Hand-over after the visit to the coating-plant builder

They need a pneumatic butterfly valve to shut off the pump from the chamber, about 300 a year. The gas is air, nitrogen or argon, down to 1e-4 Pa. Leakage, through the seat and to the outside, must stay under 1e-8 Pa m³/s on helium.

**The line.** JIS B 2290, 100A: flanges 185 mm outside (some measure 186), eight M10 bolts on 160. The upper flange is flat, so our face carries the standard groove, 120 to 130 mm and 3 deep, for a 119 x 4 ring. The lower flange has its own groove and ring. Pipes are 108 mm clear for 60 mm each way. We get at most 30 mm between flanges.

**Room beside the line.** The drive may reach 165 mm from the line's centre, and be 225 mm long and 70 mm high along the line. The whole valve may weigh 6 kg, as one person fits it overhead.

**Duty.**
- Open, it leaves at least 60% of a 100 mm bore's area free.
- Shut, it holds one atmosphere from either side, and it must open and close against that.
- Air is 0.4 to 0.6 MPa from their five-port solenoid valve, through two G1/4 hoses.
- A stroke takes half a second at most, without slamming.
- If the air fails, the valve stays where it is.
- Their 24 V controller wants one signal for open and one for shut.
- The room is at 10 to 40 °C. They bake the line at 100 °C; the drive may come off for that, but the valve stays bolted in.

**Cost.** Works cost should be under 900 euros.

**Our side.** We are a small precision machine shop. Our lathes have no face-grooving tool, and one fitter assembles everything by hand.

## Design

**What one atmosphere asks of a 100 mm valve**

The shut disc carries π/4 × 100² × 0.101 = about 800 N, from either side. The drive must also break a greased rubber ring out of its seat. I estimate 7 N m for ring, bushes and atmosphere together, and nearly 10 if the ring sticks. Friction is the least certain figure here, so I size the drive for more than 10 N m at the lowest air pressure.

**Keeping the seal ring whole**

A shaft through the middle of the disc would break the seal ring in two places. I put the disc beside the shaft instead: the ring's centre lies 10 mm below the shaft's axis and runs unbroken. The shaft also sits 1.5 mm beside the bore's centre, so the disc lifts slightly as it turns. The atmosphere then turns the disc with only 800 N × 1.5 mm = 1.2 N m.

The seat is one cone, 108 mm at the mouth and 99 at the throat, with a slope of 11.6 degrees. That follows the ring's path as it swings shut, atan(10/48.5) = 11.7 degrees, so the squeeze builds up gradually, though the ring still slides on the seat. A 3 mm cord in a radial gap of 2.4 mm is squeezed about 20%.

The ring must not be dragged out of its groove. A full dovetail in one disc needs an undercutting tool. I split it between the disc and a thin clamp plate, so both are plain turning. This serves the cost aim.

**A 10 mm shaft in a 20 mm rim**

The rim is 20 mm thick. A raised lower face adds 5, because the seat needs metal below the ring; face to face is 25 mm.

The shaft is 10 mm, its sealing journal 12, and the gland that holds the shaft's O-rings 17. A 14 mm shaft with the same steps would need a 21 mm gland, which is wider than the rim. So the strength must come from the steel. If the disc gave no stiffness at all, 800 N spread over 98 mm between bushes 107 mm apart would bend the shaft with 400 × 53.5 − 400 × 24.5 = 11,600 N mm. Through a screw hole the section has about 134 mm⁴, which gives 11,600 × 4 / 134 = 350 MPa. Annealed 304 yields near 205 MPa; strain-hardened 304 with 690 MPa holds.

Two O-rings in the gland run on the journal. It stands above the keyways, so the rings touch no edge when the gland goes on. The gland is aluminium bronze, which has no zinc to evaporate. The shaft turns in two PEEK bushes, which need no grease in the vacuum.

**A drive that fits beside the flange**

A bought quarter-turn actuator needs a bracket and coupling of about 40 mm, then its own depth and a switch box. It would reach beyond 200 mm. I therefore put a pinion on the valve's own shaft, with a rack across it. Module 1.25 and 24 teeth give a pitch radius of 15 mm, and 90 degrees needs a stroke of 23.6 mm.

With a 40 mm bore and one piston pushing at a time, the torque is 503 N × 15 mm = 7.5 N m: too little for a sticking ring. A 54 mm bore would do, but its cylinder would cut into the flange's circle unless it moved outward. The reach would grow to about 163 mm of the allowed 165, and the height to 67 of 70.

I keep the 40 mm bore and let air push on both pistons in both directions. A drilled gallery in the housing takes opening air behind the left piston. A 2 mm passage through the rack takes closing air behind the right one. Thrust at 0.4 MPa is 0.4 × π/4 × (2 × 40² − 16²) = 925 N, or 13.9 N m before losses.

Spring return is out, since the valve must stay put when air fails. Seal friction, estimated at 6 N m, holds it against 1.2.

**Half a second without a slam**

The pistons sweep 23.6 mm × 2,312 mm² = 54 cm³, about 0.27 normal litre at 0.4 MPa. A 1.2 mm throttle in each end plug passes roughly 0.9 litre a second, so filling takes about 0.3 s. Emptying the other side and the cushion add to this; the sum must be worked out against the half second, and the throttles bored wider if it is over. Over the last 2.5 mm a hollow nose on the plug enters an O-ring in the piston that moves outward, and the trapped air leaves by a 0.8 mm hole. The other piston then stops on its cylinder's floor. A shim sets each stop; 0.1 mm turns the disc by 0.4 degrees.

**Two signals**

A cam on the shaft's end presses one lever microswitch when shut and the other when open. Slotted plates set the trip points. A clear acrylic cover lets the fitter see the cam.

**Making 300 a year**

Castings and moulds would not pay at this number.
- Body, disc, clamp plate and shaft are turned from 304. The body's ring groove is milled in concentric laps, as we cannot turn it. Both bush seats are bored from the drive's side, so they line up; the far one is blind. The seat is ground.
- The housing is milled from 6061 bar. It holds roughly 0.3 litre of metal: 0.9 kg in aluminium, 2.5 in steel, which would take the valve past 6 kg. All its bores are reached from outside.
- Rack and pinion are 42CrMo4, hardened and ground; the rack's teeth are milled, the pinion's hobbed.
- Pistons, partitions, plugs, gland and bushes are turned from bar, with chamfered leading edges.
- The cover is milled from cast acrylic, and the switch plates are laser cut.

O-rings, screws, keys, circlip, washers, shims, the 6000 ball bearing and the switches are bought.

**One fitter, by hand**

Press in the bushes. Lay the ringed disc and clamp plate in the seat and slide the shaft over them. Fit gland, thrust washer and circlip. Let the ring centre the disc, then tighten its five vented screws. Add keys, pinion and bearing.

Build the drive on the bench: stoppers, wave washer, rack, partitions, pistons. Slide it over the pinion, whose tooth gaps are countersunk to find the rack, and tighten two M6 screws. Check the stops, then fit plugs, cam, switches and cover.

**Check against the brief**

- Flange pattern and groove: met, eight 12 mm holes on 160, groove 120 to 130 and 3 deep. Centred flanges of 186 mm clear the drive by 0.5 mm at the edge and 0.25 mm in thickness; the bolt holes allow more shift than that, so the flanges must be centred on fitting. Sleeves on two of the bolts would do it, but aren't in the model yet.
- Face to face: met, 25 mm of 30.
- Room: met only without hose fittings and cable gland. The drive reaches 149 mm of 165 over the cover screws, is 200 of 225 long and 60 of 70 high. That leaves 12.5 mm at each end, too little for a usual G1/4 fitting: the buyer must say whether fittings count, or the housing must get shorter.
- Pipes: met. The open disc with its ring reaches about 42 mm into the upper pipe and 34 into the lower, of 60 clear.
- Mass: met, 5.15 kg of 6.
- Free area: met, about 72% against 60%, with disc, shaft and screw heads taken off.
- One atmosphere on the shut disc: met for strength, by the shaft sum above, 350 MPa of 690.
- Opening and closing against it: to be tested; about 12 N m after losses against an estimated 7 to 10.
- Hoses: met, a G1/4 thread in each end plug.
- Stroke time, cushioning and staying put without air: to be tested.
- Pressure and leakage: to be tested with helium, the seat from either side, against 1e-8 Pa m³/s. Screws, dovetail and the joint under the plate are vented.
- Signals: met, one lever pressed at each end, neither in mid travel.
- Room temperature and the 100 °C bake: to be tested. I aim beyond the brief, at 5 to 60 °C, a 120 °C bake and 1e-5 Pa. The drive comes off once cover and cam are removed and two screws undone, with the valve still in the line. The near bush keeps only a few hundredths of play after baking.
- Cost: not costed; parts and hours must be added up against the 900 euros before release. The split dovetail, bar stock and absence of moulds serve it.

The thin rim has its price: 1 mm of steel remains between the ring groove and the bores of both bushes, and 1.5 mm beside the gland. Whether the groove's floor stays flat there under the ring must be worked out. Backlash and the keys' play leave the disc about 0.9 degrees of freedom. If the drive stalls at 0.6 MPa under full load, I estimate 400 MPa in the shaft, so annealed bar must never be substituted.

design.py (build123d, millimetres) builds the pieces and their assembly, and ends with product, the parts list, where each made piece names the folder of its shop programs. Its other words: bodies: what moves as one, the first standing still; joins: how the copies of a body hold; joints: a tree, each at 0 in the pose drawn; holds_by: the pair that keeps a setting, or hand, or load; flexible: thin and springy; stops: copies that meet at the end of a range; couples: gears, screws, belts and cables; followers: pushed along until they touch; order: each copy with the way it comes from, and how far; show: about six seconds of the product at work; stands: false if it is held, hung or bolted down; mounted: what a wall, door or bench holds; part_of: the larger machine; carries: the load of its use; yearly: how many are made in a year; spec: the ratings, loads, sizes and flows of such a product. Part 1 of 2:

FILE: design.py
"""Pneumatic vacuum butterfly valve 100A with a tandem rack and pinion drive, drawn shut."""
import math
from math import acos, cos, pi, radians, sin, tan

from build123d import *


EDGE = 0.5  # edge chamfer
LEAD, LEAD_L = 0.4, 1  # lead-in for seals and press fits, a side and along
RAMP, RAMP_L = 0.6, 1.5  # the same, where a seal must pass an edge untouched
PLAY, TIGHT = 0.05, 0.05  # slip and press fits, on the diameter
BUSH_PLAY = 0.1  # running fit in pressed bushes, which close by up to their interference
END_PLAY = 0.3  # between faces that must not clamp
PITCH = {2: 0.4, 2.5: 0.45, 3: 0.5, 4: 0.7, 5: 0.8, 6: 1, 8: 1.25}
CLEAR = {2.5: 2.9, 3: 3.4, 4: 4.5, 5: 5.2, 6: 6.6}

# O-rings: bore, cord, diameter of the groove's floor, groove width
DISC_RING = 92, 3, 95.2, 4.8  # soft, to seat lightly
SHAFT_RING = 11.8, 1.8, 14.8, 2.4  # squeezed 22%
GLAND_RING = 14.5, 1.5, 14.7, 2
PISTON_RING = 34.5, 2.65, 35.4, 3.5  # passes under the crests of the plug's thread
PLUG_RING = 36.5, 2, 36.7, 2.65
ROD_RING = 15.8, 2.4, 20, 3.15  # P16
PARTITION_RING = 19, 1.5, 19.6, 2
CUSHION_RING = 7.8, 1.9, 11.2, 2.65  # P8

# Body: JIS B 2290 100A, grooved face (VG) above, flat face (VF) below
BODY_D, BODY_T, AXIS_Z = 185, 20, 41
FACE_D, FACE_H = 145, 5  # the flat face is raised, so the shut disc lies within the faces
BOLT_CIRCLE, BOLT_D, BOLTS = 160, 12, 8
GROOVE_IN, GROOVE_OUT, GROOVE_DEEP, GROOVE_EDGE = 120, 130, 3, 0.3  # milled in concentric laps instead of turned
MOUTH_D = 108
SEAT_D, THROAT_D = 100, 99  # one cone, tangent to the ring's swing: where the ring bears, and where it ends
OFFSET = 1.5  # shaft beside the bore's centre, so that the disc lifts as it turns
RIM_FLAT, GLAND_SEAT, GLAND_TAP, MOUNT_SEAT, MOUNT_TAP = 90, 22, 7.5, 79, 11  # seats for gland and screws
FLANGE_ROOM, NECK_T = 1, 19.5  # saddle and gland are thinner than the body as far out as a flange of 186 reaches
FACE_Z = -BODY_T / 2 - FACE_H
SPOT_D = 7.5  # spot faces

# Disc, and the clamp plate that lies on it; depths count from the shaft's flat
DISC_D, DISC_SCREWS, DISC_PITCH = 98.4, 5, 20
DISC_T, DISC_SEAL, DISC_LEDGE, DISC_BACK_D, DISC_TAP = 10.7, 6, 7.4, 96.5, 6.6
CLAMP_T, DOVETAIL_MOUTH = 2, 2.45  # the plate's lip closes a half dovetail over the ring; two pieces instead of one
CLAMP_RIM, UPPER_LIP_D, LOWER_LIP_D, LIP_L, LIP_R = 3, 99.8, 98.6, 0.5, 0.2
DISC_VENT_D, DISC_VENT_X = 1.5, -47.3  # vents the dovetail
CHANNEL_W, CHANNEL_DEEP = 3.2, 0.3  # vents the joint under the plate
LIP_AT, DOVETAIL_AT = DISC_LEDGE - DOVETAIL_MOUTH, DISC_LEDGE - DISC_RING[3]
LOCK_T, SCREW_VENT_D = 0.5, 1  # lock washers, pressed flat, and the screws' bore

# Shaft and what it carries; places count from the bore's centre toward the drive
SHAFT_D, FLATS = 10, 8
SHAFT_TAIL, SHAFT_NOSE, FLAT_TO, TONGUE_L, NOSE_TAP, VENT_FLAT = -65, 126.5, 51, 3.5, 10, 0.3
BUSH_D, BUSH_L, BUSH_AT = 12, 12, 53.5
TAIL_D, BUSH_FLANGE_D = 8, 15.5  # the shaft's shoulder traps the far bush, the gland the near one
PULLER_D, PULLER_L = 9.5, 1.5  # recess behind the far bush, for a puller's claws
JOURNAL_D, JOURNAL_L = 12, 17.7  # the seals' journal stands above the keyways, so the rings touch nothing else
GLAND_D, GLAND_L, GLAND_BORE, COLLAR_D, COLLAR_T = 17, 20, 12.2, 34, 5
GLAND_PITCH, GLAND_SINK_D, GLAND_SINK = 25, 6, 3.2  # two M3 screws
GLAND_SEAL, SHAFT_SEALS = 3, (7.5, 12)  # grooves, from the gland's vacuum end
THRUST_T, CLIP_T, CLIP_GROOVE, CLIP_SLOT = 1, 1, 9.6, 1.1  # PTFE washer, DIN 471 circlip
CLIP_LUG, CLIP_B, CLIP_HOLE, CLIP_WIDE, CLIP_GAP = 3.3, 1.8, 1.5, 3, 2.4
KEY_B, KEY_H, KEY_L, KEY_CHAMFER, KEY_SUNK = 3, 3, 16, 0.2, 1.8  # two keys, DIN 6885, as the torque reverses
HUB_BORE, KEYWAY_B, KEYWAY_TO = 10.02, KEY_B + PLAY, SHAFT_D / 2 + 1.4  # the hub slides on
BEARING_D, BEARING_W, BEARING_SEAT = 26, 8, 26.02  # 6000, pushed onto the shaft (j5); it slides in its anodised seat
WAVE_OD, WAVE_ID, WAVE_T, WAVE_HIGH = 25.6, 21.4, 0.3, 1.4  # takes up the shaft's end play with 40 N
MODULE, TEETH, PRESSURE, BACKLASH = 1.25, 24, 20, 0.1
PINION_W, PINION_L, HUB_D, HUB_R = 14, 17.5, 15, 0.8
ENTRY_D, ENTRY_R = 3.8, 15.2  # a countersink in each gap points the teeth that slide into the rack
SEAT_Z = -FLATS / 2 - DISC_SEAL
THROAT_Z = SEAT_Z - (SEAT_D - THROAT_D) * (BODY_T / 2 - EDGE - SEAT_Z) / (MOUTH_D - SEAT_D)
TAIL_AT = END_PLAY - BUSH_AT
GLAND_AT = RIM_FLAT - GLAND_L
JOURNAL_TO, COLLAR_STEP = GLAND_AT + JOURNAL_L, BODY_D / 2 + FLANGE_ROOM - GLAND_AT
SLEEVE_L, FLANGED_L = RIM_FLAT - GLAND_SEAT - BUSH_AT, GLAND_AT - END_PLAY - BUSH_AT
CLIP_AT = RIM_FLAT + COLLAR_T + THRUST_T
PINION_AT = CLIP_AT + CLIP_T
KEY_AT = PINION_AT + PINION_L / 2
BEARING_AT = PINION_AT + PINION_L
REGISTER_AT, WAVE_SEAT = RIM_FLAT + COLLAR_T + END_PLAY, BEARING_AT + BEARING_W + WAVE_HIGH
PITCH_R = MODULE * TEETH / 2
SWING = 90
STROKE = PITCH_R * radians(SWING)

# Housing; its origin is the middle of the cylinder's axis
HOUSING_L, HOUSING_W, HOUSING_H = 200, 47, 60
CYLINDER_Y, CYLINDER_Z = 103.5, 24
FRONT = CYLINDER_Y + HOUSING_W / 2
RISE = AXIS_Z - CYLINDER_Z
BORE, FLOOR, TUNNEL_D = 40, 50, 17
CHAMBER_D = 33.5  # round the pinion
TIP_ROOM_D, TIP_ROOM_DEEP = 5, 2.5  # for the switch screws' tips, under the plates
RECESS_D, RECESS_DEEP = 43.8, 2
MOUNT_PITCH, MOUNT_SINK_D, MOUNT_SINK = 88, 12, 7.5
WINDOW_D, NOTCH_W, NOTCH_TO = 15, 3.2, 9.5
GALLERY_D, GALLERY_Y, GALLERY_Z, CROSS_X = 3, -18.5, -20, (-53, 83.5)  # takes opening air behind the left piston, its course
CROSS_D, CROSS_DEEP, AIR_GROOVE_W = 2.5, 19.5, 2  # the outer cross drilling opens into a ramped groove, clear of the passing ring
STOPPER_D, STOPPER_TIGHT, STOPPER_L, STOPPER_SEAT = 3.5, 0.03, 3, 3.2
BREATHER_D = 2.5  # vents the pinion's room

# Rack, partitions and pistons: air pushes on one piston and behind the other; opening air gets there by the gallery, closing air through the rack
SHIM_D, SHIM_T = 14, 0.5  # chosen from 0.1 to 1 to set each stop; 0.1 turns the disc by 0.4 degrees
RACK_D, RACK_L, RACK_GAPS, RACK_FLAT, RACK_TAP = 16, 2 * (FLOOR - SHIM_T) + STROKE, 11, 52, 14
PITCH_LINE = RISE - PITCH_R
AIR_WAY_D, AIR_WAY_Z, OUTLET_Z = 2, -2.2, 1.8  # along the rack, under its teeth, and out through the right piston's boss
PARTITION_D, PARTITION_L, PARTITION_AT, PARTITION_SEAL, ROD_SEAL = 22, 16.5, 33, 4, 9.5
PARTITION_THREAD, PARTITION_THREAD_FROM, SPANNER_W, SPANNER_DEEP = 24, 11.5, 3.2, 1.5  # M24 x 1, slotted for a tube spanner
PISTON_D, PISTON_L, PISTON_SEAL, BOSS_D, BOSS_L, STUD_D, STUD_L = 39.7, 10, 5.9, 30, 3, 8, 12
STUD_NECK_D, STUD_NECK_L, POCKET_D, POCKET_DEEP, CUSHION_SEAL = 6.2, 2.5, 8.3, 6, 7.7

# End plugs; places count from the inner face
PLUG_D, PLUG_L, PIN_D, PIN_PITCH, PIN_DEEP, PLUG_TURN = 43.4, 15.2, 3, 24, 4, 37
THREAD_D, THREAD_P, THREAD_FROM, THREAD_TO, RUN_OUT = 42, 1, 7, 12, 1.5  # M42 x 1
SPIGOT_D, PLUG_NECK_D, UNDERCUT, PLUG_SEAL = 39.9, 40.5, 0.3, 2.7
NOSE_D, NOSE_L, NOSE_BORE, BLEED_D, BLEED_R = 8, 6, 5, 0.8, 5.1  # air cushion
THROTTLE_D = 1.2  # slows the stroke to 0.3 s
PORT_D, PORT_P, PORT_CORE, PORT_TAP, PORT_DEEP = 13.157, 1.337, 11.8, 10.5, 13  # ISO 228 G1/4
PLUG_SHOULDER = THREAD_TO + RUN_OUT
PLUG_AT = HOUSING_L / 2 - RECESS_DEEP - PLUG_SHOULDER

# Position indicator
CAM_D, CAM_REACH, CAM_TIP, CAM_CORNER, CAM_FLANK, CAM_T, CAM_L = 14, 12.4, 4.2, 1, 24, 4, 10.5
CAM_SLOT = 3  # depth of the slot for the shaft's tongue
SWITCH_X, SWITCH_DROP, LEVER_TRAVEL, PRESSED = 18.5, 4, 10.5, 9
PLATE_W, PLATE_H, PLATE_T, PLATE_PITCH, PLATE_SLOT = 10.5, 36, 2.28, 29.5, 6
COVER_W, COVER_H, COVER_DEEP, COVER_WALL, COVER_R, COVER_DROP = 69.5, 41.5, 19.2, 2, 4.5, 3.5
CABLE_D, CABLE_AT = 10, 10
POST_D, POST_L, POST_X, POST_Y = 5, COVER_DEEP - COVER_WALL + END_PLAY, 60, 32  # the cover sits on the posts alone, its gap
FRONT_TAP = 7.5

# Lever microswitch
SW_HX = -8.6  # lever's hinge along x
SW_HY = 7.6  # lever's hinge above the mounting holes
SW_REACH = 16  # lever's length from its hinge
SW_LIFT = 12.5  # lever's slope at rest
SW_WIDE = 3.6  # lever width
SW_ROLLER = 0  # roller diameter, 0 for a plain lever
SW_RISE = 0  # roller's axis above the lever
SW_L = 19.8  # case length
SW_H = 10.2  # case height
SW_T = 6.4  # case thickness
SW_BELOW = 2.9  # mounting holes above the case's foot
SW_PITCH = 9.5  # between the mounting holes
SW_HOLE = 2.35  # mounting hole
SW_PX = -2.5  # plunger from the middle, along x
SW_PD = 2  # plunger diameter
SW_TX = [-8, 0.8, 8]  # terminals along x
SW_TERM_W = 3.2  # terminal width
SW_TERM_L = 6.4  # terminal length
SW_TERM_T = 0.5  # terminal thickness
SW_EYE = 1.6  # hole in the terminal, 0 for none

UP = (Align.CENTER, Align.CENTER, Align.MIN)
DOWN = (Align.CENTER, Align.CENTER, Align.MAX)
BOLT_HOLES = [(BOLT_CIRCLE / 2 * cos(a), BOLT_CIRCLE / 2 * sin(a)) for a in (pi * (2 * i + 1) / BOLTS for i in range(BOLTS))]
SCREW_ROW = [(i - (DISC_SCREWS - 1) / 2) * DISC_PITCH for i in range(DISC_SCREWS)]
DISC_HOLES = [(OFFSET, y) for y in SCREW_ROW]
TOOTH_GAPS = [(ENTRY_R * cos(a), ENTRY_R * sin(a)) for a in (pi * (2 * i + 1) / TEETH for i in range(TEETH))]
MOUNT_X = -MOUNT_PITCH / 2, MOUNT_PITCH / 2
GLAND_SCREWS = (-GLAND_PITCH / 2, 0), (GLAND_PITCH / 2, 0)
PIN_HOLES = (-PIN_PITCH / 2, 0), (PIN_PITCH / 2, 0)
PLATE_SCREWS = [(i * SWITCH_X, j * PLATE_PITCH / 2 - SWITCH_DROP) for i in (1, -1) for j in (1, -1)]
SWITCH_SCREWS = [(i * SWITCH_X, j * SW_PITCH / 2 - SWITCH_DROP) for i in (1, -1) for j in (1, -1)]
POSTS = [(i * POST_X / 2, j * POST_Y / 2 - COVER_DROP) for i in (1, -1) for j in (1, -1)]
PLUG_RELIEF, PARTITION_RELIEF = PLUG_AT + THREAD_FROM - RUN_OUT, PARTITION_AT + PARTITION_THREAD_FROM - RUN_OUT
# Place and radius, going in: lead-in, the plug ring's land, air groove
CYLINDER_MOUTH = [(PLUG_RELIEF, BORE / 2 + RAMP), (PLUG_RELIEF - RAMP_L, BORE / 2),
                  (CROSS_X[1] + AIR_GROOVE_W / 2 + RAMP_L, BORE / 2), (CROSS_X[1] + AIR_GROOVE_W / 2, BORE / 2 + RAMP),
                  (CROSS_X[1] - AIR_GROOVE_W / 2, BORE / 2 + RAMP), (CROSS_X[1] - AIR_GROOVE_W / 2 - RAMP_L, BORE / 2)]


def drilled(d, depth):
    """Depth of the core hole under a thread."""
    return depth + 1.6 * PITCH[d]


def tapped_hole(d, depth):
    CounterBoreHole((d - PITCH[d]) / 2, d / 2, depth, drilled(d, depth))


def ring_groove(ring, face_d, at):
    """Cuts an O-ring's groove in a half section, from the face of that diameter."""
    _, _, floor_d, width = ring
    with Locations((face_d / 2, at)):
        Rectangle(abs(face_d - floor_d), width, mode=Mode.SUBTRACT)


def threaded_bore(d, mouth, relief):
    """Place and radius along an inside thread and its relief, going in."""
    return [(mouth, d / 2), (relief + RUN_OUT, d / 2), (relief + RUN_OUT, (d + UNDERCUT) / 2), (relief, (d + UNDERCUT) / 2)]


def make_body():
    top = BODY_T / 2
    with BuildPart() as body:
        with BuildSketch(Plane.XZ) as section:
            Polygon((THROAT_D / 2 + LEAD, FACE_Z), (FACE_D / 2 - EDGE, FACE_Z), (FACE_D / 2, FACE_Z + EDGE), (FACE_D / 2, -top), (BODY_D / 2, -top),
                    (BODY_D / 2, top), (MOUTH_D / 2 + EDGE, top), (MOUTH_D / 2, top - EDGE), (THROAT_D / 2, THROAT_Z), align=None)
            chamfer(section.vertices().group_by(Axis.X)[-1], EDGE)
            with Locations(((GROOVE_IN + GROOVE_OUT) / 4, top)):
                Rectangle((GROOVE_OUT - GROOVE_IN) / 2, 2 * GROOVE_DEEP, mode=Mode.SUBTRACT)
            chamfer(section.vertices().group_by(Axis.Y)[-1].sort_by(Axis.X)[1:3], GROOVE_EDGE)
        revolve(axis=Axis.Z)
        with Locations((0, 0, top)), Locations(*BOLT_HOLES):
            CounterSinkHole(BOLT_D / 2, BOLT_D / 2 + EDGE, counter_sink_angle=90)
        with Locations(Plane.XZ.offset(RIM_FLAT)), Locations((OFFSET, 0)):
            Box(BODY_D, BODY_T, COLLAR_T, align=UP, mode=Mode.SUBTRACT)
            CounterBoreHole(BUSH_D / 2, GLAND_D / 2, GLAND_SEAT, RIM_FLAT + BUSH_AT + BUSH_L)  # the far seat is blind
            CounterSinkHole(GLAND_D / 2, GLAND_D / 2 + EDGE, GLAND_SEAT, 60)
            with Locations(*GLAND_SCREWS):
                tapped_hole(3, GLAND_TAP)
        with Locations(Plane.XZ.offset(MOUNT_SEAT)), Locations(*[(x, 0) for x in MOUNT_X]):
            Cylinder(SPOT_D / 2, SPOT_D, align=UP, mode=Mode.SUBTRACT)
            tapped_hole(6, MOUNT_TAP)
    return body.part


def make_disc():
    floor, lip = DISC_RING[2] / 2, LOWER_LIP_D / 2
    with BuildPart() as disc:
        with BuildSketch(Plane.XZ) as section:
            Polygon((0, -CLAMP_T), (0, -DISC_T), (DISC_BACK_D / 2, -DISC_T), (lip, -DISC_LEDGE - LIP_L), (lip, -DISC_LEDGE), (floor, -DISC_LEDGE),
                    (floor, -CLAMP_T), align=None)
            fillet([row.sort_by(Axis.X)[-1] for row in section.vertices().group_by(Axis.Y)[-2:]], LIP_R)
        revolve(axis=Axis.Z)
        with Locations((0, 0, -CLAMP_T)):
            Box(2 * DISC_D, CHANNEL_W, CHANNEL_DEEP, align=DOWN, mode=Mode.SUBTRACT)
            with Locations(*DISC_HOLES):
                tapped_hole(4, DISC_TAP)  # blind, so the disc stays tight
    return disc.part


def make_clamp_plate():
    register, lip = (DISC_RING[2] + PLAY) / 2, UPPER_LIP_D / 2
    with BuildPart() as plate:
        with BuildSketch(Plane.XZ) as section:
            Polygon((0, 0), (0, -CLAMP_T), (register, -CLAMP_T), (register, -DOVETAIL_AT), (lip - LIP_L / 2, -LIP_AT), (lip, -LIP_AT),
                    (lip, LIP_L - LIP_AT), (DISC_D / 2, -CLAMP_RIM), (DISC_D / 2, 0), align=None)
            fillet(section.vertices().group_by(Axis.Y)[0].sort_by(Axis.X)[-1], LIP_R)
        revolve(axis=Axis.Z)
        with Locations(*DISC_HOLES):
            Hole(CLEAR[4] / 2)
        with Locations((DISC_VENT_X, 0)):
            Hole(DISC_VENT_D / 2)
    return plate.part


def make_shaft():
    with BuildPart() as shaft:
        with BuildSketch(Plane.XZ):
            tail, run, seat = (TAIL_D - BUSH_PLAY) / 2, (SHAFT_D - BUSH_PLAY) / 2, SHAFT_D / 2
            Polygon((0, SHAFT_TAIL), (tail - LEAD, SHAFT_TAIL), (tail, SHAFT_TAIL + LEAD_L), (tail, TAIL_AT), (run - LEAD, TAIL_AT),
                    (run, TAIL_AT + LEAD_L), (run, GLAND_AT), (JOURNAL_D / 2, GLAND_AT), (JOURNAL_D / 2, JOURNAL_TO - RAMP_L),
                    (JOURNAL_D / 2 - RAMP, JOURNAL_TO), (seat, JOURNAL_TO), (seat, CLIP_AT), (CLIP_GROOVE / 2, CLIP_AT),
                    (CLIP_GROOVE / 2, CLIP_AT + CLIP_SLOT), (seat, CLIP_AT + CLIP_SLOT), (seat, SHAFT_NOSE - LEAD_L),
                    (seat - LEAD, SHAFT_NOSE), (0, SHAFT_NOSE), align=None)
        revolve(axis=Axis.Z)
        beyond = (FLATS + SHAFT_D) / 2
        with Locations((0, -beyond, FLAT_TO)):
            Box(SHAFT_D, SHAFT_D, FLAT_TO - SHAFT_TAIL, align=DOWN, mode=Mode.SUBTRACT)  # the disc's seat, open to slide over it
        with Locations((0, beyond, SHAFT_NOSE), (0, -beyond, SHAFT_NOSE)):
            Box(SHAFT_D, SHAFT_D, TONGUE_L, align=DOWN, mode=Mode.SUBTRACT)  # drives the cam
        with Locations((TAIL_D - VENT_FLAT, 0, TAIL_AT)):
            Box(TAIL_D, TAIL_D, BUSH_L, align=DOWN, mode=Mode.SUBTRACT)  # vents the blind seat
        with Locations(*[Location((0, FLATS / 2, z), (-90, 0, 0)) for z in SCREW_ROW]):
            Cylinder(SPOT_D / 2, SHAFT_D, align=UP, mode=Mode.SUBTRACT)
            Hole(CLEAR[4] / 2)
        with BuildSketch(Plane.ZX.offset(SHAFT_D / 2), (-Plane.ZX).offset(SHAFT_D / 2)), Locations((KEY_AT, 0)):
            SlotOverall(KEY_L, KEY_B)
        extrude(amount=-KEY_SUNK, mode=Mode.SUBTRACT)
        with Locations((0, 0, SHAFT_NOSE)):
            tapped_hole(5, NOSE_TAP)
    return shaft.part


def make_bush():
    r = (BUSH_D + TIGHT) / 2
    with BuildPart() as bush:
        with BuildSketch(Plane.XZ):
            Polygon((TAIL_D / 2, 0), (r - LEAD, 0), (r, LEAD_L), (r, BUSH_L), (TAIL_D / 2, BUSH_L), align=None)
        revolve(axis=Axis.Z)
        Cylinder(PULLER_D / 2, PULLER_L, align=UP, mode=Mode.SUBTRACT)
    return bush.part


def make_flanged_bush():
    r = (BUSH_D + TIGHT) / 2
    with BuildPart() as bush:
        with BuildSketch(Plane.XZ):
            Polygon((SHAFT_D / 2, 0), (r - LEAD, 0), (r, LEAD_L), (r, SLEEVE_L), (BUSH_FLANGE_D / 2, SLEEVE_L), (BUSH_FLANGE_D / 2, FLANGED_L),
                    (SHAFT_D / 2, FLANGED_L), align=None)
        revolve(axis=Axis.Z)
    return bush.part


def make_gland():
    """Seal cartridge; it holds the shaft between journal and thrust washer, and its collar centres the housing."""
    r, collar, top = (GLAND_D - PLAY) / 2, (COLLAR_D - PLAY) / 2, GLAND_L + COLLAR_T
    bearing, step = (SHAFT_D + BUSH_PLAY) / 2, JOURNAL_L + END_PLAY
    with BuildPart() as gland:
        with BuildSketch(Plane.XZ):
            Polygon((GLAND_BORE / 2 + LEAD, 0), (r - LEAD, 0), (r, LEAD_L), (r, GLAND_L), (collar, GLAND_L), (collar, top - EDGE), (collar - EDGE, top),
                    (bearing, top), (bearing, step), (GLAND_BORE / 2, step), (GLAND_BORE / 2, LEAD_L), align=None)
            ring_groove(GLAND_RING, GLAND_D, GLAND_SEAL)
            for at in SHAFT_SEALS:
                ring_groove(SHAFT_RING, GLAND_BORE, at)
        revolve(axis=Axis.Z)
        with GridLocations(0, NECK_T + COLLAR_D, 1, 2):
            Box(COLLAR_D, COLLAR_D, COLLAR_STEP, align=UP, mode=Mode.SUBTRACT)  # room for the line's flanges
        with Locations((0, 0, top)), Locations(*GLAND_SCREWS):
            CounterBoreHole(CLEAR[3] / 2, GLAND_SINK_D / 2, GLAND_SINK)
    return gland.part


def make_housing():
    end, front = HOUSING_L / 2, Plane.XZ.offset(HOUSING_W / 2)
    with BuildPart() as housing:
        with Locations((0, 0, -CYLINDER_Z)):
            Box(HOUSING_L, HOUSING_W, HOUSING_H, align=UP)
        with Locations((0, CYLINDER_Y, RISE)):  # saddle on the body's rim
            Cylinder(BODY_D / 2, BODY_T, mode=Mode.SUBTRACT)
            with Locations((0, 0, (NECK_T + HOUSING_H) / 2), (0, 0, -(NECK_T + HOUSING_H) / 2)):
                Cylinder(BODY_D / 2 + FLANGE_ROOM, HOUSING_H, mode=Mode.SUBTRACT)
        uprights = housing.edges().filter_by(Axis.Z).group_by(Axis.X)
        chamfer(uprights[0] + uprights[-1], EDGE)
        outlines = housing.edges().group_by(Axis.Z)
        chamfer(outlines[0] + outlines[-1], EDGE)
        with BuildSketch():  # tunnel, partition seat, cylinder, thread and recess at both ends
            Polygon((0, 0), (end, 0), (end, RECESS_D / 2), (end - RECESS_DEEP, RECESS_D / 2), *threaded_bore(THREAD_D, end - RECESS_DEEP, PLUG_RELIEF),
                    *CYLINDER_MOUTH, (FLOOR, BORE / 2), *threaded_bore(PARTITION_THREAD, FLOOR, PARTITION_RELIEF),
                    (PARTITION_RELIEF, PARTITION_D / 2 + LEAD), (PARTITION_RELIEF - LEAD_L, PARTITION_D / 2),
                    (PARTITION_AT, PARTITION_D / 2), (PARTITION_AT, TUNNEL_D / 2), (0, TUNNEL_D / 2), align=None)
            mirror(about=Plane.YZ)
        revolve(axis=Axis.X, mode=Mode.SUBTRACT)
        for d, to in (COLLAR_D, REGISTER_AT), (CHAMBER_D, BEARING_AT), (BEARING_SEAT, WAVE_SEAT), (WINDOW_D, FRONT):
            with Locations(Plane.XZ.offset(to - CYLINDER_Y)), Locations((OFFSET, RISE)):
                Cylinder(d / 2, HOUSING_W, align=DOWN, mode=Mode.SUBTRACT)
        with Locations(Plane.XZ.offset(BEARING_AT - CYLINDER_Y)), Locations((OFFSET, RISE)):
            Cone(BEARING_SEAT / 2 + EDGE, BEARING_SEAT / 2, EDGE, align=UP, mode=Mode.SUBTRACT)  # leads the bearing in
        with BuildSketch(front), Locations((OFFSET, RISE + NOTCH_TO / 2)):
            SlotOverall(NOTCH_TO, NOTCH_W, rotation=90)
        extrude(amount=WAVE_SEAT - FRONT, mode=Mode.SUBTRACT)
        with Locations(front):
            with Locations(*[(x, RISE) for x in MOUNT_X]):
                CounterBoreHole(CLEAR[6] / 2, MOUNT_SINK_D / 2, MOUNT_SINK)
            for d, places in (3, PLATE_SCREWS), (2.5, POSTS):
                with Locations((OFFSET, RISE)), Locations(*places):
                    tapped_hole(d, FRONT_TAP)
            with Locations((OFFSET, RISE)), Locations(*SWITCH_SCREWS):
                Hole(TIP_ROOM_D / 2, TIP_ROOM_DEEP)
            with Locations(*[(x, GALLERY_Z) for x in CROSS_X]):
                CounterBoreHole(CROSS_D / 2, STOPPER_D / 2, STOPPER_SEAT, CROSS_DEEP)
        with Locations(Plane.YZ.offset(end)), Locations((GALLERY_Y, GALLERY_Z)):
            CounterBoreHole(GALLERY_D / 2, STOPPER_D / 2, STOPPER_SEAT, end - CROSS_X[0] + GALLERY_D)
        with Locations((0, 0, -CYLINDER_Z)):
            Cylinder(BREATHER_D / 2, CYLINDER_Z, align=UP, mode=Mode.SUBTRACT)
    return housing.part


def make_rack():
    r, end, slope = (RACK_D - BUSH_PLAY) / 2, RACK_L / 2, tan(radians(PRESSURE))
    tip, root = PITCH_LINE + MODULE, PITCH_LINE - 1.25 * MODULE
    wide, narrow = MODULE * (pi / 4 + slope), MODULE * (pi / 4 - 1.25 * slope)
    with BuildPart() as rack:
        with BuildSketch():
            Polygon((-end, 0), (end, 0), (end, r - LEAD), (end - LEAD_L, r), (LEAD_L - end, r), (-end, r - LEAD), align=None)
        revolve(axis=Axis.X)
        with Locations((OFFSET, 0, tip)):
            Box(RACK_FLAT, RACK_D, RACK_D, align=UP, mode=Mode.SUBTRACT)
        with BuildSketch(Plane.XZ), Locations((OFFSET, 0)), GridLocations(pi * MODULE, 0, RACK_GAPS, 1):
            Polygon((-narrow, root), (narrow, root), (wide, tip), (-wide, tip), align=None)
        extrude(amount=RACK_D / 2, both=True, mode=Mode.SUBTRACT)
        with Locations(Plane.YZ.offset(end), Plane.ZY.offset(end)):
            tapped_hole(STUD_D, RACK_TAP)
        with Locations(Plane.YZ), Locations((0, AIR_WAY_Z)):
            Hole(AIR_WAY_D / 2)
    return rack.part


def make_pinion():
    base, root, tip = PITCH_R * cos(radians(PRESSURE)), PITCH_R - 1.25 * MODULE, PITCH_R + MODULE

    def flank(r, side):
        roll, pitch_roll = acos(min(base / r, 1)), radians(PRESSURE)
        a = (pi * MODULE / 2 - BACKLASH) / (2 * PITCH_R) + tan(pitch_roll) - pitch_roll - tan(roll) + roll
        return r * cos(a), side * r * sin(a)

    with BuildPart() as pinion:
        with BuildSketch(mode=Mode.PRIVATE) as tooth:
            with BuildLine():
                Polyline(flank(base, 1), (0, 0), flank(base, -1))
                ThreePointArc(flank(base, -1), flank(PITCH_R, -1), flank(tip, -1))
                ThreePointArc(flank(tip, -1), (tip, 0), flank(tip, 1))
                ThreePointArc(flank(tip, 1), flank(PITCH_R, 1), flank(base, 1))
            make_face()
        with BuildSketch():
            Circle(root)
            with PolarLocations(0, TEETH):
                add(tooth.sketch)
        extrude(amount=PINION_W)
        Cylinder(HUB_D / 2, PINION_L, align=UP)
        fillet(pinion.faces().filter_by(Axis.Z).sort_by(Axis.Z)[-2].inner_wires()[0].edges(), HUB_R)
        with Locations((0, 0, PINION_W)), Locations(*TOOTH_GAPS):
            Cone(0, ENTRY_D / 2, ENTRY_D / 2, align=DOWN, mode=Mode.SUBTRACT)
        Hole(HUB_BORE / 2)
        Box(2 * KEYWAY_TO, KEYWAY_B, PINION_L, align=UP, mode=Mode.SUBTRACT)
    return pinion.part


def make_partition():
    """Guides the rack and shuts a cylinder off from the pinion's room; it unscrews over the rack's smooth end for new rings."""
    r, crest = (PARTITION_D - PLAY) / 2, PARTITION_THREAD / 2
    with BuildPart() as partition:
        with BuildSketch(Plane.XZ):
            Polygon((RACK_D / 2 + LEAD, 0), (r - LEAD, 0), (r, LEAD_L), (r, PARTITION_THREAD_FROM - EDGE), (crest, PARTITION_THREAD_FROM + EDGE),
                    (crest, PARTITION_L), (RACK_D / 2, PARTITION_L), (RACK_D / 2, LEAD_L), align=None)
            ring_groove(PARTITION_RING, PARTITION_D, PARTITION_SEAL)
            ring_groove(ROD_RING, RACK_D, ROD_SEAL)
        revolve(axis=Axis.Z)
        with Locations((0, 0, PARTITION_L)):
            Box(BORE, SPANNER_W, SPANNER_DEEP, align=DOWN, mode=Mode.SUBTRACT)
    return partition.part


def piston_blank():
    """Its stud screws into the rack; its boss meets the cylinder's floor as the end stop."""
    with BuildPart() as piston:
        with BuildSketch(Plane.XZ):
            Polygon((0, -STUD_L), (STUD_NECK_D / 2, -STUD_L), (STUD_D / 2, LEAD_L - STUD_L), (STUD_D / 2, -STUD_NECK_L),
                    (STUD_NECK_D / 2, -STUD_NECK_L), (STUD_NECK_D / 2, 0), (BOSS_D / 2, 0), (BOSS_D / 2, BOSS_L),
                    (PISTON_D / 2 - EDGE, BOSS_L), (PISTON_D / 2, BOSS_L + EDGE), (PISTON_D / 2, PISTON_L), (0, PISTON_L), align=None)
            ring_groove(PISTON_RING, PISTON_D, PISTON_SEAL)
            ring_groove(CUSHION_RING, POCKET_D, CUSHION_SEAL)
        revolve(axis=Axis.Z)
        with Locations((0, 0, PISTON_L)):
            Hole(POCKET_D / 2, POCKET_DEEP)
            with Locations(*PIN_HOLES):
                Hole(PIN_D / 2, PIN_DEEP)
    return piston.part


def make_hollow_piston():
    """The left one: closing air passes through it into the rack."""
    with BuildPart() as piston:
        add(piston_blank())
        Hole(AIR_WAY_D / 2)
    return piston.part


def make_piston():
    """The right one: closing air comes from the rack and leaves behind its ring."""
    with BuildPart() as piston:
        add(piston_blank())
        with Locations((0, 0, OUTLET_Z + EDGE)):
            Cylinder(AIR_WAY_D / 2, STUD_L + BOSS_L, align=DOWN, mode=Mode.SUBTRACT)
        with Locations(Plane.XZ.offset(BOSS_D / 2)), Locations((0, OUTLET_Z)):
            Cylinder(AIR_WAY_D / 2, BOSS_D / 2 + EDGE, align=DOWN, mode=Mode.SUBTRACT)
    return piston.part


def make_end_plug():
    """Its nose enters the piston's cushion ring; the trapped air then leaves by the bleed hole."""
    with BuildPart() as plug:
        with BuildSketch(Plane.XZ):
            Polygon((NOSE_BORE / 2, -NOSE_L), (NOSE_D / 2 - LEAD, -NOSE_L), (NOSE_D / 2, LEAD_L - NOSE_L), (NOSE_D / 2, 0),
                    (SPIGOT_D / 2 - EDGE, 0), (SPIGOT_D / 2, EDGE), (SPIGOT_D / 2, THREAD_FROM - EDGE), (THREAD_D / 2, THREAD_FROM + EDGE),
                    (THREAD_D / 2, THREAD_TO), (PLUG_NECK_D / 2, THREAD_TO), (PLUG_NECK_D / 2, PLUG_SHOULDER), (PLUG_D / 2, PLUG_SHOULDER),
                    (PLUG_D / 2, PLUG_L - EDGE), (PLUG_D / 2 - EDGE, PLUG_L), (THROTTLE_D / 2, PLUG_L), (THROTTLE_D / 2, 0), (NOSE_BORE / 2, 0), align=None)
            ring_groove(PLUG_RING, SPIGOT_D, PLUG_SEAL)
        revolve(axis=Axis.Z)
        with Locations((0, 0, PLUG_L)):
            CounterBoreHole(PORT_CORE / 2, PORT_D / 2, PORT_TAP, PORT_DEEP)
            with Locations(*PIN_HOLES):
                Hole(PIN_D / 2, PIN_DEEP)
        with Locations((0, BLEED_R)):
            Hole(BLEED_D / 2)
    return plug.part


def make_stopper():
    """Shuts a drilling of the air gallery."""
    r = (STOPPER_D + STOPPER_TIGHT) / 2
    with BuildPart() as stopper:
        Cylinder(r, STOPPER_L, align=UP)
        chamfer(stopper.edges().sort_by(Axis.Z)[0], LEAD)
    return stopper.part


def make_cam():
    x, y = CAM_D / 2 * sin(radians(CAM_FLANK)), CAM_D / 2 * cos(radians(CAM_FLANK))
    with BuildPart() as cam:
        with BuildSketch(Plane.XY.offset(CAM_L)) as lobe:
            with BuildLine():
                Polyline((x, -y), (CAM_REACH, -CAM_TIP / 2), (CAM_REACH, CAM_TIP / 2), (x, y))
                ThreePointArc((x, y), (-CAM_D / 2, 0), (x, -y))
            make_face()
            fillet(lobe.vertices().group_by(Axis.X)[-1], CAM_CORNER)
        extrude(amount=-CAM_T)
        Cylinder(CAM_D / 2, CAM_L, align=UP)
        Box(2 * CAM_D, FLATS + PLAY, CAM_SLOT, rotation=(0, 0, SWING / 2), align=UP, mode=Mode.SUBTRACT)
        Hole(CLEAR[5] / 2)
    return cam.part


def make_switch_plate():
    with BuildPart() as plate:
        with BuildSketch():
            RectangleRounded(PLATE_W, PLATE_H, EDGE)
            with GridLocations(0, PLATE_PITCH, 1, 2):
                SlotOverall(PLATE_SLOT, CLEAR[3], mode=Mode.SUBTRACT)  # to set the trip point
            with GridLocations(0, SW_PITCH, 1, 2):
                Circle(1, mode=Mode.SUBTRACT)  # M2
        extrude(amount=PLATE_T)
    return plate.part


def make_post():
    """Spacer round a cover screw."""
    return make_ring(CLEAR[2.5], POST_D, POST_L)


def make_cover():
    with BuildPart() as cover:
        with BuildSketch():
            RectangleRounded(COVER_W, COVER_H, COVER_R)
        extrude(amount=COVER_DEEP)
        offset(amount=-COVER_WALL, openings=cover.faces().sort_by(Axis.Z)[0])
        chamfer(cover.edges().group_by(Axis.Z)[-1], EDGE)
        with GridLocations(POST_X, POST_Y, 2, 2):
            Hole(CLEAR[2.5] / 2)
        with Locations(Plane.XZ.offset(COVER_H / 2)), Locations((0, CABLE_AT)):
            Hole(CABLE_D / 2, 2 * COVER_WALL)  # takes the installer's M10 cable gland
    return cover.part


# Bought parts: O-rings unsqueezed, the bearing without balls, lock washers without teeth, cross recesses square
def make_o_ring(ring, seat_d=0):
    """One that is stretched on lies midway between its floor and the seat round it."""
    bore, cord, floor_d, _ = ring
    with BuildPart() as o_ring:
        Torus((floor_d + seat_d) / 4 if seat_d else (bore + cord) / 2, cord / 2)
    return o_ring.part


def make_ring(bore, outside, width):
    with BuildPart() as ring:
        Cylinder(outside / 2, width, align=UP)
        Hole(bore / 2)
    return ring.part


def make_socket_screw(d, length, vent=0):
    head, key = {3: (5.5, 2.5), 4: (7, 3), 5: (8.5, 4), 6: (10, 5)}[d]  # ISO 4762
    with BuildPart() as screw:
        Cylinder(head / 2, d, align=UP)
        Cylinder(d / 2, length, align=DOWN)
        rims = screw.edges().sort_by(Axis.Z)
        chamfer([rims[0], rims[-1]], d / 10)
        with BuildSketch(Plane.XY.offset(d)):
            RegularPolygon(key / 2, 6, major_radius=False)
        extrude(amount=-0.55 * d, mode=Mode.SUBTRACT)
        if vent:
            Hole(vent / 2)
    return screw.part


def make_pan_screw(d, length):
    head, high = {2: (4, 1.6), 2.5: (5, 2.1), 3: (5.6, 2.4)}[d]  # ISO 7045
    with BuildPart() as screw:
        Cylinder(head / 2, high, align=UP)
        fillet(screw.edges().sort_by(Axis.Z)[-1], high / 2)
        Cylinder(d / 2, length, align=DOWN)
        with Locations((0, 0, high)), PolarLocations(0, 2, angular_range=180):
            Box(d, d / 4, high, mode=Mode.SUBTRACT)
    return screw.part


def make_key_key():
    with BuildPart() as key:
        with BuildSketch():
            SlotOverall(KEY_L, KEY_B)
        extrude(amount=KEY_H)
        chamfer(key.faces().sort_by(Axis.Z)[0].edges() + key.faces().sort_by(Axis.Z)[-1].edges(), KEY_CHAMFER)
    return key.part


def make_clip_ring():
    inner = CLIP_GROOVE / 2  # it sits on the groove's floor
    across = CLIP_GAP / 2 + CLIP_WIDE / 2  # from the middle to a plier hole
    with BuildPart() as ring:
        with BuildSketch() as flat:
            with Locations((0, 0.2 * CLIP_B)):
                Circle(inner + 0.8 * CLIP_B)  # off centre: the ring thins towards its lugs
            with Locations((-across, -0.6 * inner), (across, -0.6 * inner)):
                Rectangle(CLIP_WIDE, inner + CLIP_LUG, align=(Align.CENTER, Align.MAX))
            Circle(inner + CLIP_LUG, mode=Mode.INTERSECT)
            Circle(inner, mode=Mode.SUBTRACT)
            Rectangle(CLIP_GAP, inner + 2 * CLIP_LUG, align=(Align.CENTER, Align.MAX), mode=Mode.SUBTRACT)
            fillet(flat.vertices(), 0.15 * CLIP_B)
            down = math.sqrt((inner + CLIP_LUG - CLIP_HOLE) ** 2 - across**2)
            with Locations((-across, -down), (across, -down)):
                Circle(CLIP_HOLE / 2, mode=Mode.SUBTRACT)  # for the pliers
        extrude(amount=CLIP_T)
    return ring.part


def wave_helper(radius):
    turns = [math.radians(10 * i) for i in range(36)]
    wave = (WAVE_HIGH - WAVE_T) / 2
    return Edge.make_spline([(radius * math.cos(a), radius * math.sin(a), wave + wave * math.cos(3 * a)) for a in turns], periodic=True)


def make_wave_washer():
    with BuildPart() as washer:
        sheet = Face.make_surface_from_curves(wave_helper(WAVE_ID / 2), wave_helper(WAVE_OD / 2))  # the waved underside
        extrude(sheet, amount=WAVE_T, dir=(0, 0, 1))
    return washer.part


def make_sw_case():
    top = SW_H - SW_BELOW
    with BuildPart() as case:
        with Locations((0, top - SW_H / 2, SW_T / 2)):
            Box(SW_L, SW_H, SW_T)
        chamfer(case.edges().filter_by(Axis.Z), 0.4)
        with Locations((-SW_PITCH / 2, 0, SW_T / 2), (SW_PITCH / 2, 0, SW_T / 2)):
            Cylinder(SW_HOLE / 2, SW_T, mode=Mode.SUBTRACT)
        with Locations((SW_PX, top - 1.4, SW_T / 2)):
            Box(SW_PD + 0.9, 2.8, SW_PD + 0.1, mode=Mode.SUBTRACT)  # the plunger's guide
        with Locations((SW_HX, SW_HY, SW_T / 2)):
            Cylinder(0.65, SW_WIDE + 0.2, mode=Mode.SUBTRACT)  # groove for the lever's hinge
        with BuildSketch(Plane.XY.offset(SW_T - 1.2)):
            with Locations((0, top - SW_H / 2)):
                Rectangle(SW_L, SW_H)
                Rectangle(SW_L - 0.4, SW_H - 0.4, mode=Mode.SUBTRACT)
        extrude(amount=0.15, mode=Mode.SUBTRACT)  # joint of case and cover
    return case.part


def make_sw_lever():
    under = (SW_PX - SW_HX) * math.tan(math.radians(SW_LIFT)) + SW_HY  # the lever's height over the plunger
    foot = SW_H - SW_BELOW - 1
    with BuildPart() as lever:
        with Locations(Location((SW_HX, SW_HY, SW_T / 2), (0, 0, SW_LIFT))):
            Cylinder(0.6, SW_WIDE)  # rolled end, the hinge
            with Locations((SW_REACH / 2, 0, 0)):
                Box(SW_REACH, 0.3, SW_WIDE)
            if SW_ROLLER:
                with Locations((SW_REACH, SW_RISE / 2 + 0.3, SW_WIDE / 2 - 0.15), (SW_REACH, SW_RISE / 2 + 0.3, 0.15 - SW_WIDE / 2)):
                    Box(2, SW_RISE + 0.9, 0.3)  # ears
                with Locations((SW_REACH, SW_RISE, 0)):
                    Cylinder(SW_ROLLER / 2, SW_WIDE - 0.6)
                    Cylinder(0.6, SW_WIDE + 0.4)
        with Locations(Location((SW_PX, (under - 0.1 + foot) / 2, SW_T / 2), (90, 0, 0))):
            Cylinder(SW_PD / 2, under - 0.1 - foot)  # the plunger, which follows the lever
    return lever.part


def make_sw_terminals():
    with BuildPart() as tabs:
        with Locations(*[(x, -SW_BELOW - SW_TERM_L / 2, SW_T / 2) for x in SW_TX]):
            Box(SW_TERM_T, SW_TERM_L, SW_TERM_W)
        if SW_EYE:
            with Locations(*[Location((x, -SW_BELOW - SW_TERM_L + 2.2, SW_T / 2), (0, 90, 0)) for x in SW_TX]):
                Cylinder(SW_EYE / 2, 2, mode=Mode.SUBTRACT)
    return tabs.part


# Places
def on_shaft(at, x=0, up=0):
    return Pos(OFFSET + x, -at, AXIS_Z + up) * Rot(90, 0, 0)


def point(place):
    return list(place.position)

DISC = Pos(0, 0, AXIS_Z - FLATS / 2)
CYLINDER = Pos(0, -CYLINDER_Y, CYLINDER_Z)
ENDS = CYLINDER * Rot(0, 90, 0), CYLINDER * Rot(0, -90, 0)  # opening end, closing end
PISTONS = ENDS[0] * Pos(0, 0, FLOOR + STROKE), ENDS[1] * Pos(0, 0, FLOOR)
STOPPERS = [*[CYLINDER * Pos(x, STOPPER_SEAT - HOUSING_W / 2, GALLERY_Z) * Rot(90, 0, 0) for x in CROSS_X],
            CYLINDER * Pos(HOUSING_L / 2 - STOPPER_SEAT, GALLERY_Y, GALLERY_Z) * Rot(0, 90, 0)]
PLATES = [on_shaft(FRONT, side * SWITCH_X, -SWITCH_DROP) for side in (1, -1)]  # shut signal, open signal
SWITCHES = [plate * Pos(0, 0, PLATE_T + SW_T / 2) * Rot(0, flip, -90) * Pos(0, 0, -SW_T / 2) for plate, flip in zip(PLATES, (180, 0))]
HINGE = Pos(SW_HX, SW_HY, SW_T / 2)

if __name__ == "__main__":
    assembly = Compound(children=[
        Pos(0, 0, AXIS_Z) * make_body(),  # Body-1
        DISC * make_disc(),  # Disc-1
        DISC * Pos(0, 0, -DISC_SEAL) * make_o_ring(DISC_RING, SEAT_D),  # Disc O-ring-1
        DISC * make_clamp_plate(),  # Clamp plate-1
        on_shaft(0) * make_shaft(),  # Shaft-1
        *[DISC * Pos(OFFSET, y, FLATS) * make_ring(4.3, 7, LOCK_T) for y in SCREW_ROW],  # Lock washer
        *[DISC * Pos(OFFSET, y, FLATS + LOCK_T) * make_socket_screw(4, 16, SCREW_VENT_D) for y in SCREW_ROW],  # Disc screw
        on_shaft(-BUSH_AT - BUSH_L) * make_bush(),  # Bush-1
        on_shaft(BUSH_AT) * make_flanged_bush(),  # Flanged bush-1
        on_shaft(GLAND_AT) * make_gland(),  # Gland-1
        on_shaft(GLAND_AT + GLAND_SEAL) * make_o_ring(GLAND_RING),  # Gland O-ring-1
        *[on_shaft(GLAND_AT + at) * make_o_ring(SHAFT_RING) for at in SHAFT_SEALS],  # Shaft O-ring
        *[on_shaft(RIM_FLAT + COLLAR_T - GLAND_SINK, *at) * make_socket_screw(3, 8) for at in GLAND_SCREWS],  # Gland screw
        on_shaft(CLIP_AT - THRUST_T) * make_ring(10.2, 18, THRUST_T),  # Thrust washer-1
        on_shaft(CLIP_AT) * make_clip_ring(),  # Circlip-1
        *[on_shaft(KEY_AT, up=side * (SHAFT_D / 2 - KEY_SUNK)) * Rot(-90 * side, 0, 90) * make_key_key() for side in (1, -1)],  # Key
        on_shaft(PINION_AT) * Rot(0, 0, 90) * make_pinion(),  # Pinion-1
        on_shaft(BEARING_AT) * make_ring(SHAFT_D, 15.1, BEARING_W),  # Bearing inner ring-1
        on_shaft(BEARING_AT) * make_ring(15.5, BEARING_D, BEARING_W),  # Bearing outer ring-1
        on_shaft(BEARING_AT + BEARING_W) * make_wave_washer(),  # Wave washer-1
        CYLINDER * make_housing(),  # Housing-1
        *[place * make_stopper() for place in STOPPERS],  # Stopper
        CYLINDER * Pos(STROKE / 2, 0, 0) * make_rack(),  # Rack-1
        *[end * Pos(0, 0, PARTITION_AT) * make_partition() for end in ENDS],  # Partition
        *[end * Pos(0, 0, PARTITION_AT + PARTITION_SEAL) * make_o_ring(PARTITION_RING, PARTITION_D) for end in ENDS],  # Partition O-ring
        *[end * Pos(0, 0, PARTITION_AT + ROD_SEAL) * make_o_ring(ROD_RING) for end in ENDS],  # Rod O-ring
        *[place * Pos(0, 0, -SHIM_T) * make_ring(STUD_D, SHIM_D, SHIM_T) for place in PISTONS],  # Shim
        PISTONS[0] * make_piston(),  # Piston-1
        PISTONS[1] * make_hollow_piston(),  # Hollow piston-1
        *[place * Pos(0, 0, PISTON_SEAL) * make_o_ring(PISTON_RING, BORE) for place in PISTONS],  # Piston O-ring
        *[place * Pos(0, 0, CUSHION_SEAL) * make_o_ring(CUSHION_RING) for place in PISTONS],  # Cushion O-ring
        *[end * Pos(0, 0, PLUG_AT) * Rot(0, 0, PLUG_TURN) * make_end_plug() for end in ENDS],  # End plug
        *[end * Pos(0, 0, PLUG_AT + PLUG_SEAL) * make_o_ring(PLUG_RING) for end in ENDS],  # Plug O-ring
        *[on_shaft(FRONT - MOUNT_SINK, x - OFFSET) * make_socket_screw(6, 50) for x in MOUNT_X],  # Mounting screw
        on_shaft(SHAFT_NOSE - CAM_SLOT) * Rot(0, 0, -SWING / 2) * make_cam(),  # Cam-1
        on_shaft(SHAFT_NOSE - CAM_SLOT + CAM_L) * make_ring(5.3, 10, 1),  # Cam washer-1
        on_shaft(SHAFT_NOSE - CAM_SLOT + CAM_L + 1) * make_socket_screw(5, 16),  # Cam screw-1
        *[place * make_switch_plate() for place in PLATES],  # Switch plate
        *[on_shaft(FRONT + PLATE_T, *at) * make_pan_screw(3, 8) for at in PLATE_SCREWS],  # Plate screw
        *[place * make_sw_case() for place in SWITCHES],  # Switch case
        *[place * make_sw_terminals() for place in SWITCHES],  # Switch terminals
        *[place * HINGE * Rot(0, 0, -turn) * HINGE.inverse() * make_sw_lever() for place, turn in zip(SWITCHES, (PRESSED, 0))],  # Switch lever
        *[on_shaft(FRONT + PLATE_T + SW_T, *at) * make_pan_screw(2, 10) for at in SWITCH_SCREWS],  # Switch screw
        *[on_shaft(FRONT, *at) * make_post() for at in POSTS],  # Post
        on_shaft(FRONT + END_PLAY, up=-COVER_DROP) * make_cover(),  # Cover-1
        *[on_shaft(FRONT + POST_L + COVER_WALL, *at) * make_pan_screw(2.5, 25) for at in POSTS],  # Cover screw
    ])


def made(folder, material, finish, *threads):
    return {"folder": folder, "material": material, "finish": finish, "threads": list(threads)}


def thread(male, d, start, end, pitch=None):
    return {"male": male, "d": d, "pitch": pitch or PITCH[d], "from": start, "to": end}


def o_ring(ring, rubber, colour="black"):
    return {"bought": f"ORING {ring[0]}x{ring[1]}", "material": f"rubber {rubber}", "finish": f"{colour} rubber"}


def stainless(name):
    return {"bought": name, "material": STEEL, "finish": "stainless steel"}


def copies(name, count):
    return [f"{name}-{i + 1}" for i in range(count)]


def put(way, travel, *names):
    return {"put": list(names), "from": way, "travel": travel}


def ringed(copy, *rings):
    """A piece takes its O-rings on the bench."""
    return {"group": copy.lower(), "steps": [{"put": [copy]}, *rings]}


STEEL, ALUMINIUM, BLUE = "stainless steel 304", "aluminium 6061-T6", "#6f9be6 paint"
SWITCH = "subminiature microswitch with lever, 20 x 10, 5 A, solder"
RIGHT, LEFT, NEAR, FAR, ABOVE, BELOW = [1, 0, 0], [-1, 0, 0], [0, -1, 0], [0, 1, 0], [0, 0, 1], [0, 0, -1]
THRUST = 0.4 * pi * (2 * BORE**2 - RACK_D**2) / 4  # N at 0.4 MPa, either way

product = {
    "name": "Pneumatic vacuum butterfly valve 100A",
    "yearly": 300,
    "pieces": {
        "Body": made("body", STEEL, "stainless steel"),
        "Disc": made("disc", STEEL, "stainless steel"),
        "Clamp plate": made("clamp_plate", STEEL, "stainless steel"),
        "Shaft": made("shaft", STEEL, "stainless steel"),  # strain-hardened 304, ASTM A276 condition B, yield 690 MPa
        "Bush": made("bush", "PEEK", "black plastic"),
        "Flanged bush": made("flanged_bush", "PEEK", "black plastic"),
        "Gland": made("gland", "bronze CuAl10", "bronze"),
        "Housing": made("housing", ALUMINIUM, BLUE, *[
            thread(False, d, [s * mouth, 0, 0], [s * (relief + RUN_OUT), 0, 0], THREAD_P) for s in (1, -1)
            for d, mouth, relief in ((THREAD_D, PLUG_AT + PLUG_SHOULDER, PLUG_RELIEF), (PARTITION_THREAD, FLOOR, PARTITION_RELIEF))]),
        "Stopper": made("stopper", ALUMINIUM, BLUE),
        "Rack": made("rack", "alloy steel 42CrMo4", "steel", *[
            thread(False, STUD_D, [s * RACK_L / 2, 0, 0], [s * (RACK_L / 2 - RACK_TAP), 0, 0]) for s in (1, -1)]),
        "Pinion": made("pinion", "alloy steel 42CrMo4", "steel"),
        "Partition": made("partition", "bronze CuSn12", "bronze",
                          thread(True, PARTITION_THREAD, [0, 0, PARTITION_L], [0, 0, PARTITION_THREAD_FROM], THREAD_P)),
        "Piston": made("piston", ALUMINIUM, "aluminium", thread(True, STUD_D, [0, 0, -STUD_NECK_L], [0, 0, -STUD_L])),
        "Hollow piston": made("hollow_piston", ALUMINIUM, "aluminium", thread(True, STUD_D, [0, 0, -STUD_NECK_L], [0, 0, -STUD_L])),
        "End plug": made("end_plug", ALUMINIUM, "aluminium", thread(True, THREAD_D, [0, 0, THREAD_TO], [0, 0, THREAD_FROM], THREAD_P),
                         thread(False, PORT_D, [0, 0, PLUG_L], [0, 0, PLUG_L - PORT_TAP], PORT_P)),
        "Cam": made("cam", ALUMINIUM, "aluminium"),
        "Switch plate": made("switch_plate", STEEL, "stainless steel"),
        "Post": made("post", "stainless steel 303", "stainless steel"),
        "Cover": made("cover", "acrylic", "clear"),
        "Disc O-ring": o_ring(DISC_RING, "FKM, 60 Shore A", "#8c1c1c"),
        "Shaft O-ring": o_ring(SHAFT_RING, "FKM"),
        "Gland O-ring": o_ring(GLAND_RING, "FKM"),
        "Partition O-ring": o_ring(PARTITION_RING, "NBR"),
        "Rod O-ring": o_ring(ROD_RING, "NBR"),
        "Piston O-ring": o_ring(PISTON_RING, "NBR"),
        "Cushion O-ring": o_ring(CUSHION_RING, "NBR"),
        "Plug O-ring": o_ring(PLUG_RING, "NBR"),
        "Disc screw": {**stainless("vented socket cap screw M4 x 16, A2"), "grams": 2.4, "threads": [thread(True, 4, [0, 0, 0], [0, 0, -16])]},
        "Lock washer": {**stainless("serrated conical lock washer M4, 4.3 x 7 x 0.5, A2"), "grams": 0.1},
        "Gland screw": stainless("ISO4762 M3x8"),
        "Shim": {"bought": "shim ring 8 x 14 x 0.5, steel, DIN 988", "material": "steel strip, cold rolled", "finish": "steel", "grams": 0.4},
        "Mounting screw": stainless("ISO4762 M6x50"),
        "Cam screw": stainless("ISO4762 M5x16"),
        "Cam washer": stainless("ISO7089 M5"),
        "Plate screw": {"bought": "ISO7045 M3x8", "finish": "zinc steel"},
        "Switch screw": stainless("ISO7045 M2x10"),
        "Cover screw": stainless("ISO7045 M2.5x25"),
        "Bearing inner ring": {"bought": "BEARING 6000"},
        "Bearing outer ring": {"bought": "BEARING 6000"},
        "Wave washer": {"bought": "wave spring washer for bearing 6000, 25.6 x 21.4 x 0.3, 40 N", "material": "spring steel",
                        "finish": "bright steel", "grams": 0.37, "flexible": True},
        "Thrust washer": {"bought": "ptfe thrust washer 10.2 x 18 x 1", "material": "PTFE", "finish": "white plastic", "grams": 0.4},
        "Circlip": {"bought": "shaft circlip DIN 471 10 x 1, groove 9.6 x 1.1", "material": "spring steel", "finish": "blackened steel",
                    "grams": 0.4, "flexible": True},
        "Key": {"bought": "parallel key DIN6885 A 3 x 3 x 16, steel C45", "material": "steel C45", "finish": "bright steel", "grams": 1.1},
        "Switch case": {"bought": SWITCH, "material": "pbt", "finish": "black plastic", "grams": 1.3},
        "Switch lever": {"bought": SWITCH, "material": "stainless steel 301", "finish": "stainless steel", "grams": 0.15},
        "Switch terminals": {"bought": SWITCH, "material": "brass", "finish": "silver-plated", "grams": 0.28},
    },
    "bodies": {
        "frame": ["Body-1"],
        "rack": ["Rack-1", "Piston-1", "Hollow piston-1", *copies("Shim", 2), *copies("Piston O-ring", 2), *copies("Cushion O-ring", 2)],
        "disc": ["Shaft-1", "Disc-1", "Disc O-ring-1", "Clamp plate-1", *copies("Disc screw", DISC_SCREWS), *copies("Lock washer", DISC_SCREWS),
                 "Circlip-1", *copies("Key", 2), "Pinion-1", "Bearing inner ring-1", "Cam-1", "Cam washer-1", "Cam screw-1"],
        "shut lever": ["Switch lever-1"],
        "open lever": ["Switch lever-2"],
    },
    "joins": [
        *[[bush, "Body-1", "press"] for bush in ("Bush-1", "Flanged bush-1")],
        *[[stopper, "Housing-1", "press"] for stopper in copies("Stopper", 3)],  # with sealant
        # Screwed in, with removable thread locker, which also seals the pistons' studs
        *[[piston, "Rack-1", "glue"] for piston in ("Piston-1", "Hollow piston-1")],
        *[[partition, "Housing-1", "glue"] for partition in copies("Partition", 2)],
        *[[screw, "Body-1", "glue"] for screw in copies("Mounting screw", 2)],
        ["Cam screw-1", "Shaft-1", "glue"],
    ],
